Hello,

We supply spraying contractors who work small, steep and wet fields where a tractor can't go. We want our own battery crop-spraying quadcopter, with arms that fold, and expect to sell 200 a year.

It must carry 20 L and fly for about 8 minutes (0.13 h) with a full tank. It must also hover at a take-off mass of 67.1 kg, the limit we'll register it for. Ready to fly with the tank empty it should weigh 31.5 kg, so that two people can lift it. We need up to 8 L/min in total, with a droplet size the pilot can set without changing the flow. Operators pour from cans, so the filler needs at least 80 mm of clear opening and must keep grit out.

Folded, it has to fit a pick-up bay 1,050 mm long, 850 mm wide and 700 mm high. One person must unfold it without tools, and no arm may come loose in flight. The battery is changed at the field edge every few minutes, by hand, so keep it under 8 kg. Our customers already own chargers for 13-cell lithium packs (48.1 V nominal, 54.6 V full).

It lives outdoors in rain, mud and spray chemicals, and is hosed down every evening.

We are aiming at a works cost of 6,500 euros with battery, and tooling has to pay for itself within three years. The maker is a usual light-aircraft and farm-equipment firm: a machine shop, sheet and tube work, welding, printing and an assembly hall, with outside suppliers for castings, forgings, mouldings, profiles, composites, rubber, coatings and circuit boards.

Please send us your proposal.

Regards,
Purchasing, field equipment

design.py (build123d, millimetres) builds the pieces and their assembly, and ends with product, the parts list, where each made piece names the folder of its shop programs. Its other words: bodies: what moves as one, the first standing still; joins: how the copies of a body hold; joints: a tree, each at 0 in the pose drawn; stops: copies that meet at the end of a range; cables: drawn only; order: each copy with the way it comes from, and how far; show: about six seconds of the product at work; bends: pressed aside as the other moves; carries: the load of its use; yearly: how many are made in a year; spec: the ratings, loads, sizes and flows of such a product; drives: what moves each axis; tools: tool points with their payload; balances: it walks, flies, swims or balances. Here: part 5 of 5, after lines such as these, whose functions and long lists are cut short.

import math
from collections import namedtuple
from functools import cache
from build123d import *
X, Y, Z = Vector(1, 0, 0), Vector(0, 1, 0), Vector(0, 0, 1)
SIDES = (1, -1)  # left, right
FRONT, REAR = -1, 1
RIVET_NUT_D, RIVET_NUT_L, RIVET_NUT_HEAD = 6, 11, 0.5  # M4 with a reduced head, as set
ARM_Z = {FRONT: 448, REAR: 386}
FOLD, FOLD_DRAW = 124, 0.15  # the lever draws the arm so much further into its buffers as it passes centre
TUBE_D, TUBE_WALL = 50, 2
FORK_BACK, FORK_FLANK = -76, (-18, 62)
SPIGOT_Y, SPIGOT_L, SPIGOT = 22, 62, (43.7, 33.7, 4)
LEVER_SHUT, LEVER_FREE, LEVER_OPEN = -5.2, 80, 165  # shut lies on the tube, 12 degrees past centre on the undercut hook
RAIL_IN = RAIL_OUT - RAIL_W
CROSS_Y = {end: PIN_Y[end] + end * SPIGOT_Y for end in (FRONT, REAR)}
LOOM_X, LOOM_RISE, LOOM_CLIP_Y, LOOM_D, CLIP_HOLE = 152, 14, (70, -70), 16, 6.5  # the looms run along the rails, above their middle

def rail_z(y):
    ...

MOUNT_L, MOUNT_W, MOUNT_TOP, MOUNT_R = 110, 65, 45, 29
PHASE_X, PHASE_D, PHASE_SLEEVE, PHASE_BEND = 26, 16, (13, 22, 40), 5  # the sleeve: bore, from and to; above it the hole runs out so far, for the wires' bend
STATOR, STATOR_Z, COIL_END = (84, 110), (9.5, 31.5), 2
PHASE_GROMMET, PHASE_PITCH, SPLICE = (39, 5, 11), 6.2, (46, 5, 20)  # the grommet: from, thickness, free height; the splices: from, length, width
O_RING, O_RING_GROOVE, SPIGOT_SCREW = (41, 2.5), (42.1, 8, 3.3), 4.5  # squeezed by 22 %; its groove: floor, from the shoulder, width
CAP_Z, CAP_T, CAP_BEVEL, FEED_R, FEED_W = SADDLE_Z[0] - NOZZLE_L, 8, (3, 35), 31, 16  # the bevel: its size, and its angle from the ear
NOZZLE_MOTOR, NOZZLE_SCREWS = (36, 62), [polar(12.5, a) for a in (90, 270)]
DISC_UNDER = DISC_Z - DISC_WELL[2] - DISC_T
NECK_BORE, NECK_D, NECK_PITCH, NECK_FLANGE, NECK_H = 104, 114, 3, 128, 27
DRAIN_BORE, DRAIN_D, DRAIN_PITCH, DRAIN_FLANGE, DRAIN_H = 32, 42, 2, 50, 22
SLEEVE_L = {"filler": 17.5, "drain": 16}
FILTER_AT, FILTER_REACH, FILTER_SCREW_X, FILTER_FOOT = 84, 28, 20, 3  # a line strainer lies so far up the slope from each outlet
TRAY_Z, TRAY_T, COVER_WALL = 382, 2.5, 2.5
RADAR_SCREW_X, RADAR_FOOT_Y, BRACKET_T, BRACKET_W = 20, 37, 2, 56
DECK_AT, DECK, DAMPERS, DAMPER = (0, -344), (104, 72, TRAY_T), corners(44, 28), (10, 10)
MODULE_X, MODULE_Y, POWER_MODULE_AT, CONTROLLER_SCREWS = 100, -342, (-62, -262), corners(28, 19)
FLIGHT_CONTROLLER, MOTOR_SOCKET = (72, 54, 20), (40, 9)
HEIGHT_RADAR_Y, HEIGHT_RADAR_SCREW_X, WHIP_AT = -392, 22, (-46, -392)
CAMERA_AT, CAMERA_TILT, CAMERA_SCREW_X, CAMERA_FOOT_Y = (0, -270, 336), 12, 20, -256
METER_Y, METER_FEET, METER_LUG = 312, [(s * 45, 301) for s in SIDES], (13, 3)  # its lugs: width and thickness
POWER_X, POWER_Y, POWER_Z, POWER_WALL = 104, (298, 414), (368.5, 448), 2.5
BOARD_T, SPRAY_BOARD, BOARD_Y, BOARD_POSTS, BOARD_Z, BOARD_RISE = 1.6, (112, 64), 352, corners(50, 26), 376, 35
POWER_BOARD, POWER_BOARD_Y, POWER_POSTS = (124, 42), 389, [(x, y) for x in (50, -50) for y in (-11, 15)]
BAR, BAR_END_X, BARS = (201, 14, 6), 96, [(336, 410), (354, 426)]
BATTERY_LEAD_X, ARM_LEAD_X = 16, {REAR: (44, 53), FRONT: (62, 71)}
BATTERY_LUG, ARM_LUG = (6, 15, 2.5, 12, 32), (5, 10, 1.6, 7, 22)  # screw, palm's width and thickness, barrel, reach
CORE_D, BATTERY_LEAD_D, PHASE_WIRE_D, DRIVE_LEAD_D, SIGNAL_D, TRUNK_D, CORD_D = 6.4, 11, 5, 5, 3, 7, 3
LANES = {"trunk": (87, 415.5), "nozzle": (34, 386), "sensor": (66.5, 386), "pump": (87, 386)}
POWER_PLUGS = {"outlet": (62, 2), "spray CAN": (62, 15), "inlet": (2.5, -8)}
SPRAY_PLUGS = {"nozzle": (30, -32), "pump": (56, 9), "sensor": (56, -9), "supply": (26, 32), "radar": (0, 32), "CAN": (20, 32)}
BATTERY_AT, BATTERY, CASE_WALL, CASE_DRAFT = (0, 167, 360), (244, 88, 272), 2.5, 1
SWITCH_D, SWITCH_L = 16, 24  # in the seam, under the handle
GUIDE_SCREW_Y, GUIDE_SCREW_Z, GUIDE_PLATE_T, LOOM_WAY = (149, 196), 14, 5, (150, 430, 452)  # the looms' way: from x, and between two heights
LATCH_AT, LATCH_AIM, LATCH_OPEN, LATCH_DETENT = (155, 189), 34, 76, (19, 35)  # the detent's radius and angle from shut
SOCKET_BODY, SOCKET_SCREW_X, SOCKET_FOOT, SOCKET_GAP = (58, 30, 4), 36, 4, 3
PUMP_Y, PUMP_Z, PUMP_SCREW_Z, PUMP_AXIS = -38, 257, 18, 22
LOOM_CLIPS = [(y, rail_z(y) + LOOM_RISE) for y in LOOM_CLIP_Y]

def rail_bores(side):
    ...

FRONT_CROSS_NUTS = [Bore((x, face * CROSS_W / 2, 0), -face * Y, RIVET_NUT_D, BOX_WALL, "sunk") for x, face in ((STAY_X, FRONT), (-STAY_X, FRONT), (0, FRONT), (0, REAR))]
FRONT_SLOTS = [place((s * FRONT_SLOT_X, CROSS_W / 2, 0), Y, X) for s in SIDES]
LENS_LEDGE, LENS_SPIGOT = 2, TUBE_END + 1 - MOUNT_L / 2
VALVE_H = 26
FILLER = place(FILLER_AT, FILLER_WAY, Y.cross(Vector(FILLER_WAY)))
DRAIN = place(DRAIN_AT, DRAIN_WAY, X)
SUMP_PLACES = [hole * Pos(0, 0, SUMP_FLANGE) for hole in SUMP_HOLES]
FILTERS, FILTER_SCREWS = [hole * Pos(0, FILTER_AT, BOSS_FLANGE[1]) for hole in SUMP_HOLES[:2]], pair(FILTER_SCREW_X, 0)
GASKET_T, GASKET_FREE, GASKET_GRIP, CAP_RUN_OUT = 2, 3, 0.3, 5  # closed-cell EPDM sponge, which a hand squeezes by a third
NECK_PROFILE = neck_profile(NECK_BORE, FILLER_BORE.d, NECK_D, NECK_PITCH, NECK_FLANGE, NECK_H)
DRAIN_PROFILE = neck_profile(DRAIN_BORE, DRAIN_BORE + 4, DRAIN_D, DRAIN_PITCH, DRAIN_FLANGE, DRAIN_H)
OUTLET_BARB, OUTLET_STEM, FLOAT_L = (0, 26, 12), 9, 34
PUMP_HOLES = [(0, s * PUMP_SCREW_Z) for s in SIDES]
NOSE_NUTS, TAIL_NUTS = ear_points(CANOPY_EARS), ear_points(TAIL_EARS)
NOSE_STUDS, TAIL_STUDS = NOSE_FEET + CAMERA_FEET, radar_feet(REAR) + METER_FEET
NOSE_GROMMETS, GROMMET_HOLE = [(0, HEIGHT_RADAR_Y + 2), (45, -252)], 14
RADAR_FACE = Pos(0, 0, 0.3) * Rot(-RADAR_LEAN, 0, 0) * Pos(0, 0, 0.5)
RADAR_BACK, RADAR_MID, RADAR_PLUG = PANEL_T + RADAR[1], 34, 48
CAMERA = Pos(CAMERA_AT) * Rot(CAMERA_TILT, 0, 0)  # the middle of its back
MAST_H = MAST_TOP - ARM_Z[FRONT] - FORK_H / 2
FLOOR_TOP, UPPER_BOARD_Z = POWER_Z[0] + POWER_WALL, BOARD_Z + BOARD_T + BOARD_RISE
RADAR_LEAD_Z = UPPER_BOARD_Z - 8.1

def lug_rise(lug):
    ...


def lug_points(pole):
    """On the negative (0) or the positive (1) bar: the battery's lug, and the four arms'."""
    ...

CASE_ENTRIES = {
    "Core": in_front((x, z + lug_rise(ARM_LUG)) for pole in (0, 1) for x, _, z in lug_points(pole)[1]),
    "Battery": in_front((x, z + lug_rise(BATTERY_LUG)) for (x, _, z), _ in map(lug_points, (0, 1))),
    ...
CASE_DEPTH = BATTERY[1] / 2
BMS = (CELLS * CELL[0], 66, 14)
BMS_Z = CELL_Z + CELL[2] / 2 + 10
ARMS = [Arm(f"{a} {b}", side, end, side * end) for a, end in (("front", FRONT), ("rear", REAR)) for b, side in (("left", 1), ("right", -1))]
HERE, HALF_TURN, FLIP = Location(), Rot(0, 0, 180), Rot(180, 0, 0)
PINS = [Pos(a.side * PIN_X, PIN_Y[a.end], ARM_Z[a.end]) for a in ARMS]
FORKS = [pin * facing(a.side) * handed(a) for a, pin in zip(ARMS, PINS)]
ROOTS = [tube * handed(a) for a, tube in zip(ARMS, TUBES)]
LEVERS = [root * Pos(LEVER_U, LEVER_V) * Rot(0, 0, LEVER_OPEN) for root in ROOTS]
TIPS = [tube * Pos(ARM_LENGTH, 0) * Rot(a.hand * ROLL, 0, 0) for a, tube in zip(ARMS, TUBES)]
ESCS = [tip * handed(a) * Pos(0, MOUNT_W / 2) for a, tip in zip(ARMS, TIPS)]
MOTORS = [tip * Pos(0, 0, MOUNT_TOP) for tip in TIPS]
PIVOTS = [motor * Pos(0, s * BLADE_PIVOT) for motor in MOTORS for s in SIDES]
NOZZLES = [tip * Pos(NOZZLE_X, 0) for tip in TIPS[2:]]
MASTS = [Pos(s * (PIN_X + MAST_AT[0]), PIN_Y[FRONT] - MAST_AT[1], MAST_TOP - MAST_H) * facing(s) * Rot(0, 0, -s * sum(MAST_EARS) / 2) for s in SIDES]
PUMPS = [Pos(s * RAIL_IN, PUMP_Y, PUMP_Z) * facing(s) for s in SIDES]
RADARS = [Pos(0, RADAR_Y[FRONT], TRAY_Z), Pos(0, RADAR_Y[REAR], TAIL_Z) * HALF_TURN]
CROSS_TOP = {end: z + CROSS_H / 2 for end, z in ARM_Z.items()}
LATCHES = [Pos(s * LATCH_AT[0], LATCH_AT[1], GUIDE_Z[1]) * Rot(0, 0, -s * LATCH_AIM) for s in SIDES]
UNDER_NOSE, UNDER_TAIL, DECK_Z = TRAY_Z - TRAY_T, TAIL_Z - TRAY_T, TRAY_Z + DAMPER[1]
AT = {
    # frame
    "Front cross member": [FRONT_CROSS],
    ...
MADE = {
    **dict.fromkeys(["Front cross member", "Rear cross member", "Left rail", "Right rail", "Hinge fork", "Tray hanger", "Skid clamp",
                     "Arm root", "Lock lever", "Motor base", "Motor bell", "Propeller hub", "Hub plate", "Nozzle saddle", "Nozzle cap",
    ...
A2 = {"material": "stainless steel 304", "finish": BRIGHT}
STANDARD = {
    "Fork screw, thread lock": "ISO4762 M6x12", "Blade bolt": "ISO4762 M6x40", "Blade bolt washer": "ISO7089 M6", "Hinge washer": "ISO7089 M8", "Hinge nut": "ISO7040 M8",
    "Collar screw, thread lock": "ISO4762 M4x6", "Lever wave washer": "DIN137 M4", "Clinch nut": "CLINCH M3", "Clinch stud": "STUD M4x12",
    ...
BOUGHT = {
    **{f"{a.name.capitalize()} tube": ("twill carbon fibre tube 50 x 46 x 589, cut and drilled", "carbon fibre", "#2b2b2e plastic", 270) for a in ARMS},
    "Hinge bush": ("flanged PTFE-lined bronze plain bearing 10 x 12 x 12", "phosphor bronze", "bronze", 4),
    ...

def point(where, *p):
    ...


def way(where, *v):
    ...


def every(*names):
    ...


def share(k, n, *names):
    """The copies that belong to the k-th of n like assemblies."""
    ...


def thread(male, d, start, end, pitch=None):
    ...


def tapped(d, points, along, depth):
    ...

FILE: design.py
THREADS = {
    "Nozzle motor": tapped(3, [(x, y, CAP_Z) for x, y in NOZZLE_SCREWS], Z, 6),
    "Nozzle motor shaft": [thread(True, 4, (0, 0, DISC_UNDER), (0, 0, DISC_UNDER - 6.5))],
    "Drip valve": [thread(True, 6, (0, 0, 0), (0, 0, -6))],
    "Rivet nut": tapped(4, [(0, 0, -4.5)], -Z, RIVET_NUT_L - 4.5),
    "Pump": tapped(4, [(0, y, z) for y, z in PUMP_HOLES], X, 9),
    "Obstacle radar": tapped(4, [(s * RADAR_SCREW_X, RADAR_BACK, RADAR_MID) for s in SIDES], -Y, 8),
    "Height radar": tapped(4, [(s * HEIGHT_RADAR_SCREW_X, 0, 0) for s in SIDES], -Z, 8),
    "Camera": tapped(4, [(s * CAMERA_SCREW_X, 0, 0) for s in SIDES], -Y, 8),
    "Radio antenna": [thread(True, 6, (0, 0, 0), (0, 0, 9))],
    "RTK antenna": [thread(True, 10, (0, 0, 0), (0, 0, -11), 1)],
    "Damper": tapped(3, [(0, 0, 0)], Z, 4.2) + tapped(3, [(0, 0, DAMPER[1])], -Z, 4.2),
    "Long spacer": [thread(True, 3, (0, 0, 0), (0, 0, -6))] + tapped(3, [(0, 0, BOARD_RISE)], -Z, 6),
    "Flight controller": tapped(3, [(x, y, 0) for x, y in CONTROLLER_SCREWS], Z, 7),
    "Filler neck": [thread(True, NECK_D, (0, 0, NECK_PROFILE[5][1]), (0, 0, 9), NECK_PITCH)],
    "Filler cap": [thread(False, NECK_D, (0, 0, -CAP_RUN_OUT), (0, 0, -SLEEVE_L["filler"]), NECK_PITCH)],
    "Drain boss": [thread(True, DRAIN_D, (0, 0, DRAIN_PROFILE[5][1]), (0, 0, 7), DRAIN_PITCH)],
    "Drain cap": [thread(False, DRAIN_D, (0, 0, -CAP_RUN_OUT), (0, 0, -SLEEVE_L["drain"]), DRAIN_PITCH)],
}

pieces = {name: {"folder": name.lower().replace(" ", "_"), "material": material, "finish": finish} for name, (material, finish) in MADE.items()}
pieces |= {name: {"bought": size} | ({} if size.startswith(("FOOT", "INSERT")) else A2) for name, size in STANDARD.items()}
pieces |= {name: {"bought": "BEARING 6001"} for name in ("Bearing inner ring", "Bearing outer ring")}
pieces["Nozzle O-ring"] = {"bought": "ORING {}x{}".format(*O_RING), "material": "rubber FKM"}
pieces |= {name: dict(zip(("bought", "material", "finish", "grams"), facts)) for name, facts in BOUGHT.items()}
pieces["Lever keeper"]["flexible"] = True
for name, threads in THREADS.items():
    pieces[name]["threads"] = threads

ON_ARM = ["Arm root", "Loom guard", "Hinge bush", "Lever keeper", "Collar screw, thread lock", "Lever pin", "Lever wave washer", "Motor mount", "Clamp screw", "Tube screw", "Phase sleeve",
          "Speed controller", "Controller case", "Controller plate", "Controller screw", "Lamp lens", "Lamp board", "Lens screw", "Motor base", "Motor screw", "Stator",
          "Phase grommet", "Bearing outer ring", "Bearing spring"]
ON_ROTOR = ["Bearing inner ring", "Bearing spacer", "Bell spacer", "Motor shaft", "Motor bell", "Magnet ring", "Shaft nut, thread lock", "Propeller hub", "Hub screw", "Blade bush",
            "Blade washer", "Blade spring", "Hub plate", "Blade bolt washer", "Blade bolt"]
ON_NOZZLE = ["Nozzle saddle", "Nozzle grommet", "Nozzle O-ring", "Nozzle strap", "Strap screw", "Nozzle body", "Body screw, thread lock", "Nozzle cap", "Feed plug, thread lock",
             "Shaft seal", "Nozzle motor", "Nozzle motor screw", "Drip valve"]
IN_BATTERY = ["Battery shell", "Shell screw", "Battery handle", "Corner guard", "Cell", "Protection board", "Battery foam", "Battery switch", "Relief vent", "Charge gauge", "Battery plug"]
SIDE_NAMES = ("left", "right")

RAIL_NUTS = [every("Rivet nut")[k * n:(k + 1) * n] for n in [sum(b.kind == "sunk" for b in rail_bores(1))] for k in (0, 1)]
CROSS_NUTS = {REAR: every("Rivet nut")[2 * len(RAIL_NUTS[0]):-len(FRONT_CROSS_NUTS)], FRONT: every("Rivet nut")[-len(FRONT_CROSS_NUTS):]}
GROMMETS = {FRONT: every("Slot grommet")[:len(FRONT_SLOTS)], REAR: every("Slot grommet")[len(FRONT_SLOTS):]}
MEMBERS = {FRONT: "Front cross member-1", REAR: "Rear cross member-1"}

bodies, joints, stops, joins, drives = {"frame": ["Rear cross member-1"]}, [], [], [], []


def tube_of(arm):
    return f"{arm.name.capitalize()} tube-1"


def blades_of(k):
    return share(k // 2, 2, "Anticlockwise blade" if ARMS[k].hand > 0 else "Clockwise blade")


def lever_at(arm, angle):
    return {f"{arm.name} lock": angle - LEVER_OPEN}


def spread(arms, angle):
    return {f"{arm.name} blade {n}": angle for arm in arms for n in (1, 2)}


def hinge(name, parent, child, where, axis, **more):
    joints.append({"name": name, "type": "hinge", "on": parent, "moves": child, "at": point(where), "axis": axis, **more})


def join(how, first, others):
    joins.extend([first, other, how] for other in others)


OPEN = {key: value for a in ARMS for key, value in {f"{a.name} fold": FOLD, **lever_at(a, LEVER_SHUT)}.items()}
SPREAD = spread(ARMS, 90)
BLADE_SWING = {1: 229, -1: 241}  # until its trailing edge meets the other blade, or its leading edge the hub plate

for k, arm in enumerate(ARMS):
    n, name, other = k + 1, arm.name, ARMS[k ^ 2]  # other: the arm that it crosses when folded
    bodies[f"{name} arm"] = [tube_of(arm)] + share(k, 4, *ON_ARM) + (share(k - 2, 2, *ON_NOZZLE) if arm.end == REAR else [])
    bodies[f"{name} lever"] = share(k, 4, "Lock lever", "Cam pin")
    bodies[f"{name} rotor"] = share(k, 4, *ON_ROTOR)
    clear = lever_at(other, LEVER_SHUT) | ({f"{other.name} fold": FOLD} | spread([other], 90) if arm.end == FRONT else spread([arm], 180))
    holder = f"{SIDE_NAMES[k].capitalize()} upper arm holder-1" if arm.end == FRONT else f"Lower arm holder-{k - 1}"
    hinge(f"{name} fold", "frame", f"{name} arm", PINS[k], [0, 0, arm.hand], range=[0, FOLD + FOLD_DRAW], after=lever_at(arm, LEVER_FREE) | clear, holds_by=[f"Holder pad-{2 * n}", tube_of(arm)])
    hinge(f"{name} lock", f"{name} arm", f"{name} lever", LEVERS[k], [0, 0, arm.hand], range=[LEVER_SHUT - LEVER_OPEN, 0], holds_by=[f"Lever keeper-{n}", f"Lock lever-{n}"])
    hinge(f"{name} rotor", f"{name} arm", f"{name} rotor", MOTORS[k], way(MOTORS[k], 0, 0, arm.hand), after=OPEN | SPREAD)
    own_washers, liners = share(k, 4, "Blade washer"), share(k, 4, "Blade liner")
    for j, (copy, s) in enumerate(zip(blades_of(k), SIDES)):
        bodies[f"{name} blade {j + 1}"] = [copy, liners[j]]
        join("overmould", copy, [liners[j]])
        hinge(f"{name} blade {j + 1}", f"{name} rotor", f"{name} blade {j + 1}", PIVOTS[2 * k + j], way(MOTORS[k], 0, 0, -s), range=[0, BLADE_SWING[s * arm.hand]], after=OPEN,
              holds_by=[own_washers[2 * j], copy])
    stops += [{"joint": f"{name} fold", "at": FOLD + FOLD_DRAW, "between": [f"Arm root-{n}", f"Arm buffer-{2 * n}"]},
              {"joint": f"{name} fold", "at": 0, "between": [tube_of(arm), holder]},
              {"joint": f"{name} lock", "at": LEVER_SHUT - LEVER_OPEN, "between": [f"Lock lever-{n}", tube_of(arm)]},
              {"joint": f"{name} lock", "at": 0, "between": [f"Cam pin-{n}", f"Arm root-{n}"]}]
    drives.append({"joint": f"{name} rotor", "by": [f"Stator-{n}", f"Magnet ring-{n}"], "rated": 8.5, "peak": 14, "speed": 3300 * 6})
    join("glue", holder, share(k, 4, "Holder pad"))
    join("glue", MEMBERS[arm.end], [f"Hinge fork-{n}"])  # structural epoxy fills the spigot's play
    join("glue", f"Hinge fork-{n}", share(k, 4, "Lock hook", "Arm buffer", "Fork liner"))
    join("press", f"Hinge fork-{n}", share(k, 4, "Hook pin"))
    join("press", f"Arm root-{n}", share(k, 4, "Hinge bush", "Lever pin"))
    join("glue", f"Arm root-{n}", [tube_of(arm), f"Loom guard-{n}"])
    join("press", f"Lock lever-{n}", [f"Cam pin-{n}"])
    join("clamp", f"Motor mount-{n}", [tube_of(arm)])
    join("glue", f"Motor mount-{n}", [f"Phase sleeve-{n}"])
    join("glue", f"Controller case-{n}", [f"Speed controller-{n}"])
    join("glue", f"Lamp lens-{n}", [f"Lamp board-{n}"])
    join("press", f"Motor base-{n}", share(k, 4, "Bearing outer ring")[:1])
    join("glue", f"Motor base-{n}", [f"Stator-{n}", f"Phase grommet-{n}"])
    join("press", f"Motor shaft-{n}", share(k, 4, "Bearing inner ring"))
    join("glue", f"Motor bell-{n}", [f"Magnet ring-{n}"])

for k, name in enumerate(SIDE_NAMES):
    n = k + 1
    bodies[f"{name} disc"] = share(k, 2, "Nozzle motor shaft", "Spray disc", "Disc nut")
    bodies[f"{name} pump rotor"] = [f"Pump rotor-{n}"]
    bodies[f"{name} latch"] = [f"Battery latch-{n}"]
    hinge(f"{name} disc", f"rear {name} arm", f"{name} disc", NOZZLES[k] * Pos(0, 0, CAP_Z), way(NOZZLES[k]))
    hinge(f"{name} pump", "frame", f"{name} pump rotor", PUMPS[k] * Pos(PUMP_AXIS, 0), [0, 0, 1])
    hinge(f"{name} latch", "frame", f"{name} latch", LATCHES[k], [0, 0, SIDES[k]], range=[0, LATCH_OPEN], holds_by=[f"Latch spring-{n}", f"Battery latch-{n}"])
    drives += [{"joint": f"{name} disc", "by": [f"Nozzle motor-{n}", f"Nozzle motor shaft-{n}"], "rated": 0.12, "peak": 0.2, "speed": 16000 * 6},
               {"joint": f"{name} pump", "by": [f"Pump-{n}", f"Pump rotor-{n}"], "rated": 0.15, "peak": 0.3, "speed": 3500 * 6}]
    join("clamp", f"Nozzle strap-{n}", [tube_of(ARMS[k + 2])])
    rail, guide = (f"{name.capitalize()} {part}-1" for part in ("rail", "battery guide"))
    stops += [{"joint": f"{name} latch", "at": angle, "between": [f"Battery latch-{n}", guide]} for angle in (0, LATCH_OPEN)]
    join("crimp", rail, RAIL_NUTS[k])
    join("snap", rail, share(k, 2, "Loom clip"))
    join("glue", rail, [f"Rail nose-{n}"])
    join("glue", guide, share(k, 2, "Rest pad", "Latch detent"))
    join("press", guide, [f"Latch insert-{n}"])
    join("press", f"Nozzle cap-{n}", [f"Shaft seal-{n}"])
    join("press", f"Nozzle saddle-{n}", [f"Nozzle grommet-{n}"])
    for spigot, o_ring in zip(("saddle", "cap"), share(k, 2, "Nozzle O-ring")):
        join("press", f"Nozzle {spigot}-{n}", [o_ring])  # stretched 2.7 % on its groove's floor
    join("glue", f"Obstacle radar-{n}", [f"Radar window-{n}"])

bodies["battery"] = every(*IN_BATTERY)
joints.append({"name": "battery", "type": "slide", "on": "frame", "moves": "battery", "at": list(BATTERY_AT), "axis": [0, 0, 1], "range": [0, 300], "comes_out": True, "holds_by": "hand",
               "after": {f"{name} latch": LATCH_OPEN for name in SIDE_NAMES}})
stops.append({"joint": "battery", "at": 0, "between": ["Battery shell-1", "Rest pad-1"]})
for name, where, pitch, first in (("filler", FILLER, NECK_PITCH, OPEN | SPREAD), ("drain", DRAIN, DRAIN_PITCH, {})):
    cap, gasket, neck = (f"{name.capitalize()} {part}-1" for part in ("cap", "gasket", "neck" if name == "filler" else "boss"))
    bodies[f"{name} cap"] = [cap, gasket]
    joints.append({"name": f"{name} cap", "type": "screw", "on": "frame", "moves": f"{name} cap", "at": point(where), "axis": way(where), "pitch": pitch,
                   "range": [0, round(360 * SLEEVE_L[name] / pitch)], "comes_out": True, "holds_by": [gasket, neck], "after": first})
    join("press", cap, [gasket])
join("weld", "Tank-1", every("Filler neck", "Drain boss", "Tank boss"))  # spin welds
join("press", "Tank-1", every("Vent valve", "Tank grommet"))
for grommet, fitting in zip(every("Tank grommet"), every("Sump outlet", "Float switch")):
    join("press", grommet, [fitting])
for boss, insert in zip(every("Tank boss"), every("Tank insert")):
    join("press", boss, [insert])
for end, member in MEMBERS.items():
    join("press", member, GROMMETS[end])
    join("crimp", member, CROSS_NUTS[end])  # rivet nuts are upset behind the wall
IN_NOSE = every("Clinch nut")[:len(NOSE_NUTS)], every("Clinch stud")[:len(NOSE_STUDS)], every("Cable grommet")
IN_TAIL = every("Clinch nut")[len(NOSE_NUTS):], every("Clinch stud")[len(NOSE_STUDS):], []
join("press", "Nose tray-1", sum(IN_NOSE, []))
join("press", "Rear tray-1", sum(IN_TAIL, []))
join("rests", "Filler neck-1", ["Filler strainer-1"])
CASE_GROMMETS = every(*(f"{kind} grommet" for kind in CASE_ENTRIES))
join("press", "Power case-1", every("Small case insert", "Large case insert", "Case breather") + CASE_GROMMETS)
join("glue", "Nose tray-1", every("RTK receiver", "Radio", "Power module"))  # foam tape
join("solder", "Protection board-1", every("Cell"))  # the tabs lie on copper bars, which are left out
join("glue", "Cell-1", every("Battery foam"))  # tape
join("glue", "Battery shell-1", ["Battery switch-1", "Charge gauge-1"])  # sealant, which runs round the rims too
join("glue", "Battery shell-2", ["Battery plug-1"])
join("press", "Battery shell-1", ["Relief vent-1"])
for k, guard in enumerate(every("Corner guard")):
    join("glue", "Battery shell-1" if k & 2 else "Battery shell-2", [guard])
for first, second in zip(every("Cell"), every("Cell")[1:]):
    join("glue", first, [second])


def fit(copies, *v, travel=60):
    """Steps that put each copy in along a way in its own coordinates; a screw comes along its axis."""
    ways = {}
    for copy in copies:
        name, _, number = copy.rpartition("-")
        ways.setdefault(tuple(round(c, 4) + 0 for c in way(AT[name][int(number) - 1], *v)), []).append(copy)
    return [{"put": group, "from": list(direction), "travel": travel} for direction, group in ways.items()]


def put(copies, direction=None, travel=60):
    return [{"put": copies, "from": list(direction), "travel": travel} if direction is not None else {"put": copies}]


def group(name, *steps):
    return [{"group": name, "steps": [step for several in steps for step in several]}]


def lever_steps(k):
    return fit(share(k, 4, "Lever wave washer"), travel=10) + put([f"@{ARMS[k].name} lever"], way(LEVERS[k], 1, 0, 0)) + fit(share(k, 4, "Lever pin"), travel=15)


def arm_steps(k):
    arm, tip, rise = ARMS[k], TIPS[k], way(TIPS[k])
    own = lambda *names: share(k, 4, *names)
    lower, upper = zip(own("Bearing inner ring"), own("Bearing outer ring"))
    steps = (group(f"{arm.name} bell", put(own("Motor bell")), fit(own("Magnet ring"), 0, 0, -1))
             + group(f"{arm.name} motor", put(own("Motor base")), put(list(lower), way(tip, 0, 0, -1)), put(own("Bearing spacer"), rise), put(own("Bearing spring"), rise), put(list(upper), rise),
                     fit(own("Motor shaft"), 0, 0, -1, travel=70), put(own("Stator"), rise), put(own("Phase grommet"), way(tip, 0, 0, -1)))
             + group(f"{arm.name} lever", put(own("Lock lever")), fit(own("Cam pin")))
             + group(f"{arm.name} lamp", put(own("Lamp lens")), fit(own("Lamp board"), 0, 0, -1))
             + group(f"{arm.name} controller", put(own("Controller case")), fit(own("Speed controller"), 0, -1, 0)))
    nozzle = []
    if arm.end == REAR:
        part = lambda *names: share(k - 2, 2, *names)
        top_ring, bottom_ring = part("Nozzle O-ring")
        steps += group(f"{arm.name} saddle", put(part("Nozzle saddle")), fit([top_ring], 0, 0, -1), fit(part("Nozzle grommet")))
        steps += group(f"{arm.name} nozzle", put(part("Nozzle cap")), fit(part("Feed plug, thread lock")), fit(part("Shaft seal")), fit([bottom_ring]),
                       put(part("Nozzle motor", "Nozzle motor shaft"), rise), fit(part("Nozzle motor screw")), fit(part("Drip valve")), fit(part("Spray disc"), 0, 0, -1), fit(part("Disc nut")),
                       put(part("Nozzle body"), rise, 90), put([f"@{arm.name} saddle"], rise), fit(part("Body screw, thread lock")))
        nozzle = put([f"@{arm.name} nozzle"], way(tip, 0, 0, -1)) + put(part("Nozzle strap"), rise) + fit(part("Strap screw"))
    return steps + group(
        f"{arm.name} arm", put(own("Arm root")), fit(own("Loom guard"), 0, 0, -1), fit(own("Hinge bush")), fit([tube_of(arm)], 1, 0, 0), fit(own("Lever keeper"), 0, 1, 0),
        fit(own("Collar screw, thread lock")), lever_steps(k) * (arm.end == REAR), put(own("Motor mount"), way(tip, 1, 0, 0), 120),
        fit(own("Tube screw", "Clamp screw")), fit(own("Phase sleeve")), put([f"@{arm.name} motor"], rise), fit(own("Motor screw")), fit(own("Bell spacer")), put([f"@{arm.name} bell"], rise),
        fit(own("Shaft nut, thread lock")), put([f"@{arm.name} lamp"], way(tip, 1, 0, 0)), fit(own("Lens screw")), put([f"@{arm.name} controller"], way(ESCS[k], 0, 1, 0)),
        fit(own("Controller plate")), fit(own("Controller screw")), nozzle)


def hinge_steps(k):
    """The front arms go on first, while their nuts are free from below; their levers follow the rear arms."""
    return put([f"@{ARMS[k].name} arm"], ARMS[k].side * X, 150) + fit(share(k, 4, "Hinge pin"), travel=75) + fit(share(k, 4, "Hinge washer"), travel=20) + fit(share(k, 4, "Hinge nut"), travel=20)


def propeller_steps(k):
    own = lambda *names: share(k, 4, *names)
    washers, names, up = own("Blade washer"), [f"{ARMS[k].name} blade {n}" for n in (1, 2)], way(MOTORS[k], 0, 0, 1)
    moulded = [step for name, liner, copy in zip(names, own("Blade liner"), blades_of(k)) for step in group(name, put([liner]), put([copy], up, 30))]
    first, second = (put([f"@{name}"], up, 30) for name in names[::-ARMS[k].hand])
    return (moulded + fit(own("Propeller hub")) + fit(own("Hub screw")) + fit(own("Blade bush")) + fit(own("Blade spring")) + fit(washers[::2]) + first + second
            + fit(washers[1::2], travel=20) + fit(own("Hub plate"), travel=20) + fit(own("Blade bolt washer"), travel=20) + fit(own("Blade bolt"), travel=40))


def fork_steps(k):
    own = lambda *names: share(k, 4, *names)
    return group(f"{ARMS[k].name} fork", put(own("Hinge fork")), fit(own("Lock hook"), 1, 0, 0), fit(own("Hook pin")), fit(own("Arm buffer")), fit(own("Fork liner"), -1, 0, 0, travel=130))


def side_steps(k):
    s, name, own = SIDES[k], SIDE_NAMES[k], lambda *names: share(k, 2, *names)
    return (fork_steps(k) + fork_steps(k + 2) + group(f"{name} pump", put(own("Pump", "Pump rotor")), put(own("Pump hanger"), -s * X), fit(own("Pump screw")))
            + group(f"{name} guide", put([f"{name.capitalize()} battery guide-1"]), fit(own("Latch insert", "Rest pad")), put(own("Latch detent"), Z))
            + group(f"{name} side", put([f"{name.capitalize()} rail-1"]), fit(RAIL_NUTS[k]), fit(own("Rail nose"), 0, 1, 0), put([f"@{ARMS[n].name} fork" for n in (k, k + 2)], s * X, 80),
                    fit(share(k, 4, "Fork screw, thread lock") + share(k + 2, 4, "Fork screw, thread lock")),
                    put([f"{name.capitalize()} skid-1"], s * X), fit(own("Skid insert")), put(own("Skid clamp"), s * X), fit(own("Skid bolt"), travel=80), fit(own("Skid nut")),
                    put(own("Lower arm holder"), s * X), fit(own("Lower holder screw")), put([f"@{name} pump"], -s * X, 80), fit(own("Hanger screw")), fit(own("Loom clip"))))


def case_steps():
    screws = every("Board screw")
    return group("power case", put(["Power case-1"]), fit(every("Small case insert", "Large case insert", "Case breather"), travel=100), fit(["Spray board-1"], travel=100),
                 fit(screws[:2] + every("Long spacer"), travel=100), fit(["Distribution board-1"]), fit(screws[2:]), fit(every("Negative bar", "Positive bar")), fit(every("Bar screw")))


def wiring_steps():
    """On the aircraft, with the lid off: each finished lead goes in lug or plug first, and its grommet is pushed home after it. The battery's leads come with their socket."""
    def thread_in(copies, reach):
        return [{"put": copies, "path": [[0, 0, 2], [0, -reach, 0], [0, 0, 200]]}]

    *front, rear = CASE_GROMMETS
    steps = thread_in(every("Battery socket", "Battery lug"), 95) + fit(every("Socket screw", "Battery lug screw"))
    for pole, (y, _) in enumerate(BARS):
        steps += thread_in(share(pole, 2, "Arm lug"), y - POWER_Y[0] + ARM_LUG[1]) + fit(share(pole, 2, "Arm lug screw"))
    return (steps + [{"put": front, "path": [[0, -12, 0], [0, 0, 120]]}, {"put": [rear], "path": [[0, 9, 0], [0, 0, 120]]}]
            + fit(["Lid gasket-1"]) + fit(["Case lid-1"]) + fit(every("Lid screw")))


def tray_steps(nuts, studs, grommets):
    return fit(nuts) + fit(studs, 0, 0, -1) + fit(grommets)


def radar_steps(k):
    return group(f"radar {k + 1}", put([f"Obstacle radar-{k + 1}"]), fit([f"Radar window-{k + 1}"]), put([f"Radar bracket-{k + 1}"], way(RADARS[k] * RADAR_FACE, 0, 1, 0)),
                 fit(share(k, 2, "Radar screw")))


order = [
    *side_steps(0), *side_steps(1), *radar_steps(0), *radar_steps(1), *(step for k in range(4) for step in arm_steps(k)), *case_steps(),
    *group("camera", put(["Camera-1"]), put(["Camera bracket-1"], way(CAMERA, 0, 1, 0)), fit(every("Camera screw"))),
    *group("deck", put(["Avionics deck-1"]), fit(["Flight controller-1"]), fit(every("Flight controller screw"))),
    *group("nose", put(["Nose tray-1"]), tray_steps(*IN_NOSE), put(["Height radar-1", "Radio antenna-1"], -Z), fit(every("Height radar screw", "Radio antenna nut")), put(["@camera"], -Z),
           put(["@radar 1"], Z), put([*every("Tray stay"), "Tray post-1"], Z), fit(every("Bracket nut")[1:len(NOSE_STUDS)]), fit(every("Damper")), put(["@deck"], Z), fit(every("Damper screw")),
           fit(every("RTK receiver", "Radio", "Power module"))),
    *group("tail", put(["Rear tray-1"]), tray_steps(*IN_TAIL), put(["Flowmeter-1"], -Z), put(["@radar 2"], Z), fit(every("Bracket nut")[len(NOSE_STUDS):]),
           put(every("Tray rib"), -Z), put(["@power case"], Z, 100), fit(every("Case screw"))),
    *group("tank", put(["Tank-1"]), fit(every("Filler neck", "Drain boss", "Vent valve", "Tank grommet", "Tank boss")), fit(every("Tank insert", "Sump outlet", "Float switch")),
           fit(every("Line strainer")), fit(every("Strainer screw")), fit(every("Filler strainer"), travel=90), fit(every("Filler gasket", "Drain gasket")), fit(every("Filler cap", "Drain cap"))),
    *group("cells", put(["Cell-1"]), *(put([cell], X) for cell in every("Cell")[1:]), put(["Protection board-1"], Z)),
    *group("battery", put(["Battery shell-1"]), put(["Charge gauge-1", "Battery switch-1", "Relief vent-1", "Battery handle-1"], Y), *(put([foam], Y, 100) for foam in every("Battery foam")),
           put(["@cells"], Y, 100), put(["Battery plug-1"], Y), put(["Battery shell-2"], Y, 100), fit(every("Shell screw")), fit(every("Corner guard"), 1, 1, 1)),

    *(step for k in (0, 1) for step in group(f"mast {k + 1}", put([f"Mast-{k + 1}"]), fit([f"RTK antenna-{k + 1}"]), fit([f"Antenna nut-{k + 1}"], travel=90))),
    *put(list(MEMBERS.values())), *fit(CROSS_NUTS[FRONT] + CROSS_NUTS[REAR] + every("Slot grommet")), *put(["@left side"], X, 80), *put(["@right side"], -X, 80),
    *put(every("Tray hanger"), -Z), *fit(every("Front spigot bolt", "Rear spigot bolt"), travel=70), *fit(every("Spigot nut")),
    *put(["@left guide"], -X), *put(["@right guide"], X), *fit(every("Guide screw")),
    {"put": ["@nose"], "path": [[0, 0, 3], [0, -200, 0]]}, {"put": ["Tray post-2"], "path": [[0, 0, 11], [0, 80, 0]]}, {"put": ["Bracket nut-1"], "path": [[0, 0, 11], [20, 0, 0], [0, 80, 0]]},
    {"put": ["@tail"], "path": [[0, 0, -3], [0, 100, 0]]}, *fit(every("Tray screw, thread lock", "Rib screw")),
    *put(["@mast 1", "@mast 2"], Z), *fit(every("Mast screw")), *put(["@tank"], Z, 420), *fit(every("Tank strap")), *fit(every("Tank screw", "Strap foot screw")),
    *put(every("Left upper arm holder", "Right upper arm holder"), Z), *fit(every("Upper holder screw")), *fit(every("Holder pad"), 1, 0, 0, travel=30),
    *(step for k in range(4) for step in hinge_steps(k)), *lever_steps(0), *lever_steps(1),
    *wiring_steps(), *put(["Canopy-1", "Rear cover-1"], Z, 170), *fit(every("Cover screw")),
    *(step for k in (2, 3, 0, 1) for step in propeller_steps(k)), *put(["@battery"], Z, 300),
    *(step for name in ("Latch post", "Battery latch", "Latch spring", "Latch washer", "Latch screw") for step in fit(every(name))),
]

# Rails
#   48 V main (54.6 V full; 145 A in loaded hover, 210 A at the greatest mass, 485 A at full throttle for seconds):
#     13 cells -> protection board (fuse, shunt, MOSFET switch) -> plug and socket -> two 35 mm2 leads -> bolted lugs on two copper bars of 84 mm2.
#     The push switch on the pack opens the MOSFETs, and so cuts every drive; in flight the radio's stop makes the flight controller stop the motors.
#     While the aircraft is armed, a low or hot cell does not open the MOSFETs: the board reports it, and the flight controller warns the pilot and lands.
#   48 V spray, 13 A, ceramic fuse of 20 A: bars -> distribution board -> spray board, which makes its own 12 V (0.5 A) and 3.3 V.
#   48 V avionics, ceramic fuse of 5 A: bars -> distribution board -> trunk -> power module -> 12 V 5 A. Both fuses break 10 kA at 125 V DC.
# Loads
#   Rotor motors (36 A in loaded hover, 52 A at the greatest mass, 117 A at full throttle; no encoder, no brake): two 8 mm2 silicone cores from lugs on the bars
#     to each speed controller, and three 6 mm2 phase wires to its stator. Each has its own PWM lead from the flight controller, opto-isolated and locked at both ends.
#   Arm lamps: 12 V 0.1 A from the speed controller's lamp output.
#   Nozzle motors (5 A) and pumps (1.5 A) have their own drivers: supply and PWM from the spray board. Flowmeter, float switch and rear radar: inputs of the spray board.
#   Flight controller and radio: 12 V from the power module. RTK receiver, front and height radar: from the flight controller. Camera: 12 V and video to the radio. Antennas: coax.
# Buses; no motor hangs on either
#   CAN 1, one line with a terminator at each end: flight controller -> power module -> trunk -> distribution board -> spray board.
#   CAN 2: RTK receiver, front and height radar, and through the middle contact of plug and socket the protection board (charge, current, cell voltages, temperatures).
# At each fold the lines are 55 mm longer folded than open. They are sleeved together there, and a shock cord in the tube draws the spare length in with 15 N.
# To take an arm off, its lines are unplugged at the speed controller and the nozzle; to take a lead out of the power case, its grommet is pulled out with it.
# Each hose end has an ear clamp, and each signal lead a plug at its board; these are left out
cables = []
SHEATH, HOSE = "black rubber", "clear"


def lay(d, finish, *legs):
    """A cable through corners, each rounded to a little over three diameters. A leg is a body, a place, and points seen from that place; without a body, the cable finds its own bend."""
    bends_at = [(body, (where * Pos(*p)).position) for body, where, *points in legs for p in points]
    ways = [(b[1] - a[1]).normalized() for a, b in zip(bends_at, bends_at[1:])]
    stations, r = [(*bends_at[0], ways[0])], 3.15 * d
    for (body, p), a, b in zip(bends_at[1:], ways, ways[1:]):
        half = math.radians(a.get_angle(b)) / 2
        middle = [(body, p + (b - a).normalized() * r * (1 / math.cos(half) - 1), (a + b).normalized())] if half > 0.4 else []
        stations += [(body, p - a * r * math.tan(half), a), *middle, (body, p + b * r * math.tan(half), b)] if half > 0.05 else [(body, p, (a + b).normalized())]
    stations.append((*bends_at[-1], ways[-1]))
    cables.append({"d": d, "finish": finish, "through": [[body, [round(v, 2) for v in p], [round(v, 4) for v in along]] for body, p, along in stations if body]})


def on_frame(side, *points):
    return ("frame", HERE, *((side * x, y, z) for x, y, z in points))


def plug(name, rise=3):
    x, y = SPRAY_PLUGS[name]
    return x, BOARD_Y + y, BOARD_Z + BOARD_T + rise


def upper_plug(name, rise=3):
    x, y = POWER_PLUGS[name]
    return x, POWER_BOARD_Y + y, UPPER_BOARD_Z + BOARD_T + rise


def lane(name, *ys):
    return [(LANES[name][0], y, LANES[name][1]) for y in ys]


# The lines of a bundle, as (across, up) from its middle; across is away from the hinge pin
PACKING = {0: (-3.4, -3.25), 1: (-3.4, 3.25), "signal": (1.5, 5.4), "hose": (3.1, 0), "trunk": (3.1, 0), "nozzle": (2.6, -6.55)}
WAY_Z, TURN_X, TURN_Y = sum(LOOM_WAY[1:]) / 2, 82, -219
FRONT_WAY = [(158, 218, WAY_Z), (158, 140, WAY_Z), (LOOM_X, 100, rail_z(100) + LOOM_RISE), *((LOOM_X, *p) for p in LOOM_CLIPS),
             (LOOM_X, TURN_Y, ARM_Z[FRONT] + 4), (TURN_X, TURN_Y, ARM_Z[FRONT]), (TURN_X, CROSS_Y[FRONT], ARM_Z[FRONT]), (RAIL_IN, CROSS_Y[FRONT], ARM_Z[FRONT])]


def along_rail(line):
    """One line of the bundle that runs forward along the left rail and turns into the front cross member."""
    (across, rise), points = PACKING[line], [Vector(p) for p in FRONT_WAY]
    rights = [(b - a).cross(Z).normalized() for a, b in zip(points, points[1:])]
    return [p + (a + b) * (across / (1 + a.dot(b))) + Z * rise for p, a, b in zip(points[:-1], rights[:1] + rights, rights)]


def through_hinge(k, line):
    """Along the fork's liner, round the pin in a free loop, and through the guard into the tube."""
    (y, z), hand = PACKING[line], ARMS[k].hand
    return [("frame", FORKS[k], (FORK_BACK - SPIGOT_L - 8, SPIGOT_Y + y, hand * z), (-32, SPIGOT_Y + y, hand * z)), (None, FORKS[k], (20 + 0.5 * y, 50 + 1.4 * y, hand * z)),
            (f"{ARMS[k].name} arm", ROOTS[k], (2, y, hand * z), (70, y, hand * z))]


CONTROLLER, POWER, RTK, RADIO = (AT[name][0] for name in ("Flight controller", "Power module", "RTK receiver", "Radio"))
SOCKET_Z, OVER_MODULES = CONTROLLER.position.Z + FLIGHT_CONTROLLER[2] / 2, 418

for k, arm in enumerate(ARMS):
    s, body, tip, out, rear = arm.side, f"{arm.name} arm", TIPS[k], arm.hand, CROSS_Y[REAR]
    recess = out * (MOUNT_W / 2 + 12)
    for pole, (y, z) in enumerate(BARS):
        x, z, (across, rise) = ARM_LEAD_X[arm.end][pole], z + lug_rise(ARM_LUG), PACKING[pole]
        onward = [(x, 268, z), *along_rail(pole)] if arm.end == FRONT else [(x, 284, z), (x + 5, rear + across, z), (108 + 5 * pole, rear + across, ARM_Z[REAR] + rise)]
        lay(CORE_D, (SHEATH, "red rubber")[pole], on_frame(s, (x, y - ARM_LUG[4], z), *onward), *through_hinge(k, pole),
            (body, tip, (-420, across * out, rise), (-300, -13 * out, rise), (12, -13 * out, rise), (12, recess, rise)))
    (across, rise), x, y = PACKING["signal"], (53 if arm.end == FRONT else 66), DECK_AT[1] - arm.end * MOTOR_SOCKET[1]
    start = [(MOTOR_SOCKET[0], y, SOCKET_Z), (x, y, SOCKET_Z), (x, -290, OVER_MODULES)]
    if arm.end == FRONT:  # under the cross member, and into its slot from behind
        start += [(x, -226, OVER_MODULES), (68, -226, ARM_Z[FRONT] + rise), (68, CROSS_Y[FRONT] + across, ARM_Z[FRONT] + rise)]
    else:  # back along the rail, and down through the slot in the rear member's top
        back = along_rail("signal")[4::-1]
        start += [(x, -232, OVER_MODULES), (back[0].X, -212, 434), *back[:-1], (back[-1].X, rear + 3, back[-1].Z), (88, rear + 3, back[-1].Z), (88, rear + 3, ARM_Z[REAR] + rise)]
    lay(SIGNAL_D, SHEATH, on_frame(s, *start), *through_hinge(k, "signal"), (body, tip, (-480, across * out, rise), (-400, 12 * out, rise), (6, 12 * out, 3), (6, recess, 3)))
    for dx, row in ((-3.6, 0), (0.8, 1), (0.8, -1)):
        x, step, level = PHASE_X + dx, row * (PHASE_WIRE_D + 0.1) / 2, MOUNT_TOP + STATOR_Z[0] / 2
        lay(PHASE_WIRE_D, SHEATH, (body, tip, (x, recess, step), (x, out * step, step), (x, out * step, level), (SPLICE[0], out * row * (PHASE_PITCH + 1), level)))
    lay(3, SHEATH, (body, tip, (34, recess, 0), (34, 0, 0), (MOUNT_L / 2 + LENS_LEDGE - BOARD_T, 0, 0)))
    lay(CORD_D, "white rubber", (body, tip, (-490, 0, 8.5), (-440, 0, 16), (-PHASE_X, 0, 13), (-PHASE_X, 0, TUBE_D / 2 + 2)))  # shock cord, knotted in the mount

for k, s in enumerate(SIDES):
    body, nozzle, pump, rear, level = f"{ARMS[k + 2].name} arm", NOZZLES[k], PUMPS[k], CROSS_Y[REAR], ARM_Z[REAR]
    (x, y, z), colour = lug_points(1 - k)[0], ("red rubber", SHEATH)[k]
    high, between = z + lug_rise(BATTERY_LUG), sum(bar for _, bar in BARS) / 2 + lug_rise(BATTERY_LUG)  # its S bend lets the socket's contact float
    lay(BATTERY_LEAD_D, colour, on_frame(1, (x, rear + 15, between), (x, rear + 25, between), (x, POWER_Y[0] - 13, high), (x, y - BATTERY_LUG[4], high)))
    lay(BATTERY_LEAD_D, colour, ("battery", Pos(BATTERY_AT), (x, 12, BMS_Z + 8), (x, CASE_DEPTH - CASE_WALL - 3, BMS_Z + 9)))
    inlet = upper_plug("inlet", 4)  # a soldered 4 mm2 tail from each bar
    lay(4.5, colour, on_frame(s, (inlet[0], y + BAR[1] / 2, z - BAR[2] / 2), (inlet[0], y + BAR[1] / 2 + 4, z - BAR[2] / 2), (inlet[0], inlet[1] - (4, 18)[k], inlet[2]), inlet))
    lay(DRIVE_LEAD_D, SHEATH, on_frame(s, plug("nozzle", 4), *lane("nozzle", 307, 282), (LANES["nozzle"][0], rear + 14, level - 5), (88, rear + 13, level - 5), (108, rear + 2.6, level - 6.55)),
        *through_hinge(k + 2, "nozzle"), (body, nozzle, (-60, 0, -7), (0, 0, -7), (0, 0, CAP_Z + NOZZLE_MOTOR[1])))
    x, y, z = plug("pump", 4)
    lay(DRIVE_LEAD_D, SHEATH, on_frame(s, (x, y, z), (LANES["pump"][0], y, z), *lane("pump", 312, 289), (75, 268, level), (75, 228, level), (75, 228, 335), (150, 228, 322), (176, 60, 304)),
        ("frame", pump, (PUMP_AXIS - 8, s * 13, 46)))
    # liquid: sump, line strainer, pump, flowmeter, nozzle
    strainer, high = FILTERS[1 - k], OUTLET_BARB[2]
    lay(12, HOSE, ("frame", SUMP_PLACES[1 - k], OUTLET_BARB), ("frame", strainer, (0, -FILTER_REACH, high)))
    lay(12, HOSE, ("frame", strainer, (0, FILTER_REACH, high), (0, FILTER_REACH + 36, high)), on_frame(s, (135, 108, 232)), ("frame", pump, (14, s * 70, -8), (14, s * 34, -8)))
    inlet = (METER_Y + 6, UNDER_TAIL - 16)
    lay(8, HOSE, ("frame", pump, (40, s * 19, 47), (40, s * 19, 80)), on_frame(s, (168, 110, 336), (150, inlet[0], 338), (80, inlet[0], 338), (58, *inlet), (50, *inlet)))
    lay(8, HOSE, on_frame(s, (14, METER_Y - 34, UNDER_TAIL - 20), (14, 222, UNDER_TAIL - 20), (92, rear + PACKING["hose"][0], level)), *through_hinge(k + 2, "hose"),
        (body, nozzle, (-220, 3 * ARMS[k + 2].hand, 0), (-80, 0, 6), (37, 0, 6), (37, 0, -100), (FEED_R, 0, CAP_Z + 55), (FEED_R, 0, CAP_Z + VALVE_H)))
    (x, y, z), down_x = plug("sensor"), LANES["sensor"][0]
    down_slot = on_frame(s, (x, y, z), (down_x, y, z), *lane("sensor", 310, 280, 228))
    if s > 0:
        lay(3, SHEATH, down_slot, on_frame(s, (down_x, 228, 350), (30, 262, 352), (30, METER_Y - 22, 352)))
    else:
        lay(3, SHEATH, down_slot, on_frame(s, (down_x, 228, 300), (40, 226, 205), (0, 60, 125)), ("frame", SUMP_PLACES[2], (0, 0, 22), (0, 0, 6)))
    notch = MASTS[k]
    lay(3, SHEATH, ("frame", HERE, (MODULE_X + 14 * s, MODULE_Y - 32, TRAY_Z + 9), (MODULE_X + 14 * s, MODULE_Y - 44, TRAY_Z + 9), (MODULE_X + 10 * s, MODULE_Y - 44, 440), (s * 90, -320, 479)),
        ("frame", notch, (-50, 0, 4), (0, 0, 4), (0, 0, MAST_H - 11)))

for s, d, upper, lower, beside in ((1, 5, "outlet", "supply", 84), (-1, SIGNAL_D, "spray CAN", "CAN", 76)):
    (x, y, z), end = upper_plug(upper), plug(lower)
    lay(d, SHEATH, on_frame(s, (x, y, z), (beside, y, z), (beside, end[1] + 13.5, end[2]), (end[0] + d - SIGNAL_D, end[1] + 13.5, end[2]), end))
x, y, z = upper_plug("outlet")
lay(TRUNK_D, SHEATH, on_frame(-1, (x, y, z), *lane("trunk", y, 272), *along_rail("trunk")[:5], (LOOM_X, -218, 397)), ("frame", Pos(*POWER_MODULE_AT, TRAY_Z), (0, 44, 10), (0, 20, 10)))
x, y, z = plug("radar")
lay(3, SHEATH, on_frame(1, (x, y, z), (x, y + 10, z), (x, y + 14, RADAR_LEAD_Z), (x, POWER_Y[1] + 4, RADAR_LEAD_Z)),
    ("frame", RADARS[1] * RADAR_FACE, (0, RADAR_BACK + 11, RADAR_PLUG), (0, RADAR_BACK + 8, RADAR_PLUG)))
lay(3, SHEATH, ("battery", Pos(BATTERY_AT), (0, -12, BMS_Z + 8), (0, CASE_WALL + 3 - CASE_DEPTH, BMS_Z + 10)))
lay(3, SHEATH, ("battery", Pos(BATTERY_AT), (0, 0, BMS_Z + BMS[2]), (0, 0, BATTERY[2] / 2 - SWITCH_L)))
# the battery's data: from its board to the plug's middle contact, and from the socket along the left rail to the flight controller
lay(SIGNAL_D, SHEATH, ("battery", Pos(BATTERY_AT), (0, 12, BMS_Z + 8), (0, CASE_DEPTH - CASE_WALL - 3, BMS_Z + 9)))
forward, y, z = along_rail("trunk")[1:5], CROSS_Y[REAR] - 9.5, CROSS_TOP[REAR] + 10
lay(SIGNAL_D, SHEATH, on_frame(1, (SOCKET_BODY[0] / 2, y, z), (130, y, z), (forward[0].X, y, z + 8), (forward[0].X, 210, WAY_Z), *forward, (forward[-1].X, -218, SOCKET_Z), (12, -218, SOCKET_Z)),
    ("frame", CONTROLLER, (12, 29, 10)))

lay(4, SHEATH, ("frame", POWER, (14, -20, 10), (14, -27, 10)), ("frame", CONTROLLER, (-24, 37, 10), (-24, 29, 10)))
lay(4, SHEATH, ("frame", POWER, (-14, -20, 10), (-14, -27, 10)), ("frame", RADIO, (14, 39, 9), (14, 32, 9)))
lay(4, SHEATH, ("frame", CONTROLLER, (24, 29, 10), (24, 48, 10)), ("frame", RTK, (-14, 46, 9), (-14, 32, 9)))
lay(3, SHEATH, ("frame", CONTROLLER, (-12, -29, 10), (-12, -38, 10)), ("frame", RADARS[0] * RADAR_FACE, (0, RADAR_BACK + 17, RADAR_PLUG), (0, RADAR_BACK + 8, RADAR_PLUG)))
lay(3, SHEATH, ("frame", CONTROLLER, (0, -29, 10)), ("frame", Pos(*NOSE_GROMMETS[0]), (0, 0, DECK_Z + DECK[2] + 10), (0, 0, UNDER_NOSE)))
lay(4, SHEATH, ("frame", CAMERA, (NOSE_GROMMETS[1][0], 0, 0)), ("frame", Pos(*NOSE_GROMMETS[1]), (0, 0, 340), (0, 0, 412)), ("frame", RADIO, (0, 70, 30), (0, 44, 9), (0, 32, 9)))
lay(2.5, SHEATH, ("frame", RADIO, (14, -32, 9), (14, -44, 9)), ("frame", Pos(*WHIP_AT), (-24, 0, 408), (0, 0, 408), (0, 0, UNDER_NOSE + 9)))

FRONT_ARMS, REAR_ARMS = ARMS[:2], ARMS[2:]
PEAK_THRUST = 280  # N a rotor: 1.7 times the take-off mass of 67.1 kg


def folds(arms, angle):
    return {f"{arm.name} fold": angle for arm in arms}


def levers(arms, angle):
    return {key: value for arm in arms for key, value in lever_at(arm, angle).items()}


product = {
    "name": "Folding 20 L crop-spraying quadcopter drone",
    "yearly": 200,
    "pieces": pieces, "bodies": bodies, "joins": joins, "joints": joints, "stops": stops, "drives": drives, "cables": cables, "order": order,
    "bends": [list(both) for both in [*zip(every("Lever keeper", "Latch detent"), every("Lock lever", "Battery latch")), *((b, f"Arm root-{k // 2 + 1}") for k, b in enumerate(every("Arm buffer")))]],
    "balances": True,
    "carries": [{"on": ["Tank-1"], "newtons": 200}],
    "tools": [{"on": "Tank-1", "at": [0, -50, 330], "payload_kg": 20}],
    "show": [
        {"move": levers(FRONT_ARMS, LEVER_SHUT) | levers(REAR_ARMS, LEVER_FREE), "seconds": 0.4},
        {"move": folds(REAR_ARMS, 66), "seconds": 0.6},
        {"move": folds(REAR_ARMS, FOLD + FOLD_DRAW) | spread(REAR_ARMS, 90), "seconds": 0.7},
        {"move": levers(FRONT_ARMS, LEVER_FREE) | levers(REAR_ARMS, LEVER_SHUT), "seconds": 0.4},
        {"move": folds(FRONT_ARMS, FOLD + FOLD_DRAW) | folds(REAR_ARMS, FOLD), "seconds": 1},
        {"move": levers(FRONT_ARMS, LEVER_SHUT) | spread(FRONT_ARMS, 90), "seconds": 0.7},
        {"move": folds(FRONT_ARMS, FOLD), "seconds": 0.1},
        {"move": {d["joint"]: 1440 for d in drives}, "seconds": 2.5, "steady": True},
    ],
    "spec": {"grams": 31500, "size": [None, None, 600], "volts": 48.1, "watts": 7000, "run_hours": 0.13, "use": "outdoor, wet",
             "loads": [{"on": f"Motor base-{n}", "newtons": PEAK_THRUST, "way": [0, 0, 1]} for n in (1, 3)],
             "flows": [{"of": "water", "bar": 0.04, "in": point(FILLER, 0, 0, NECK_H - 4), "out": point(outlet, 0, OUTLET_BARB[1] - 2, OUTLET_BARB[2]), "bore": 6} for outlet in SUMP_PLACES[:2]]},
}
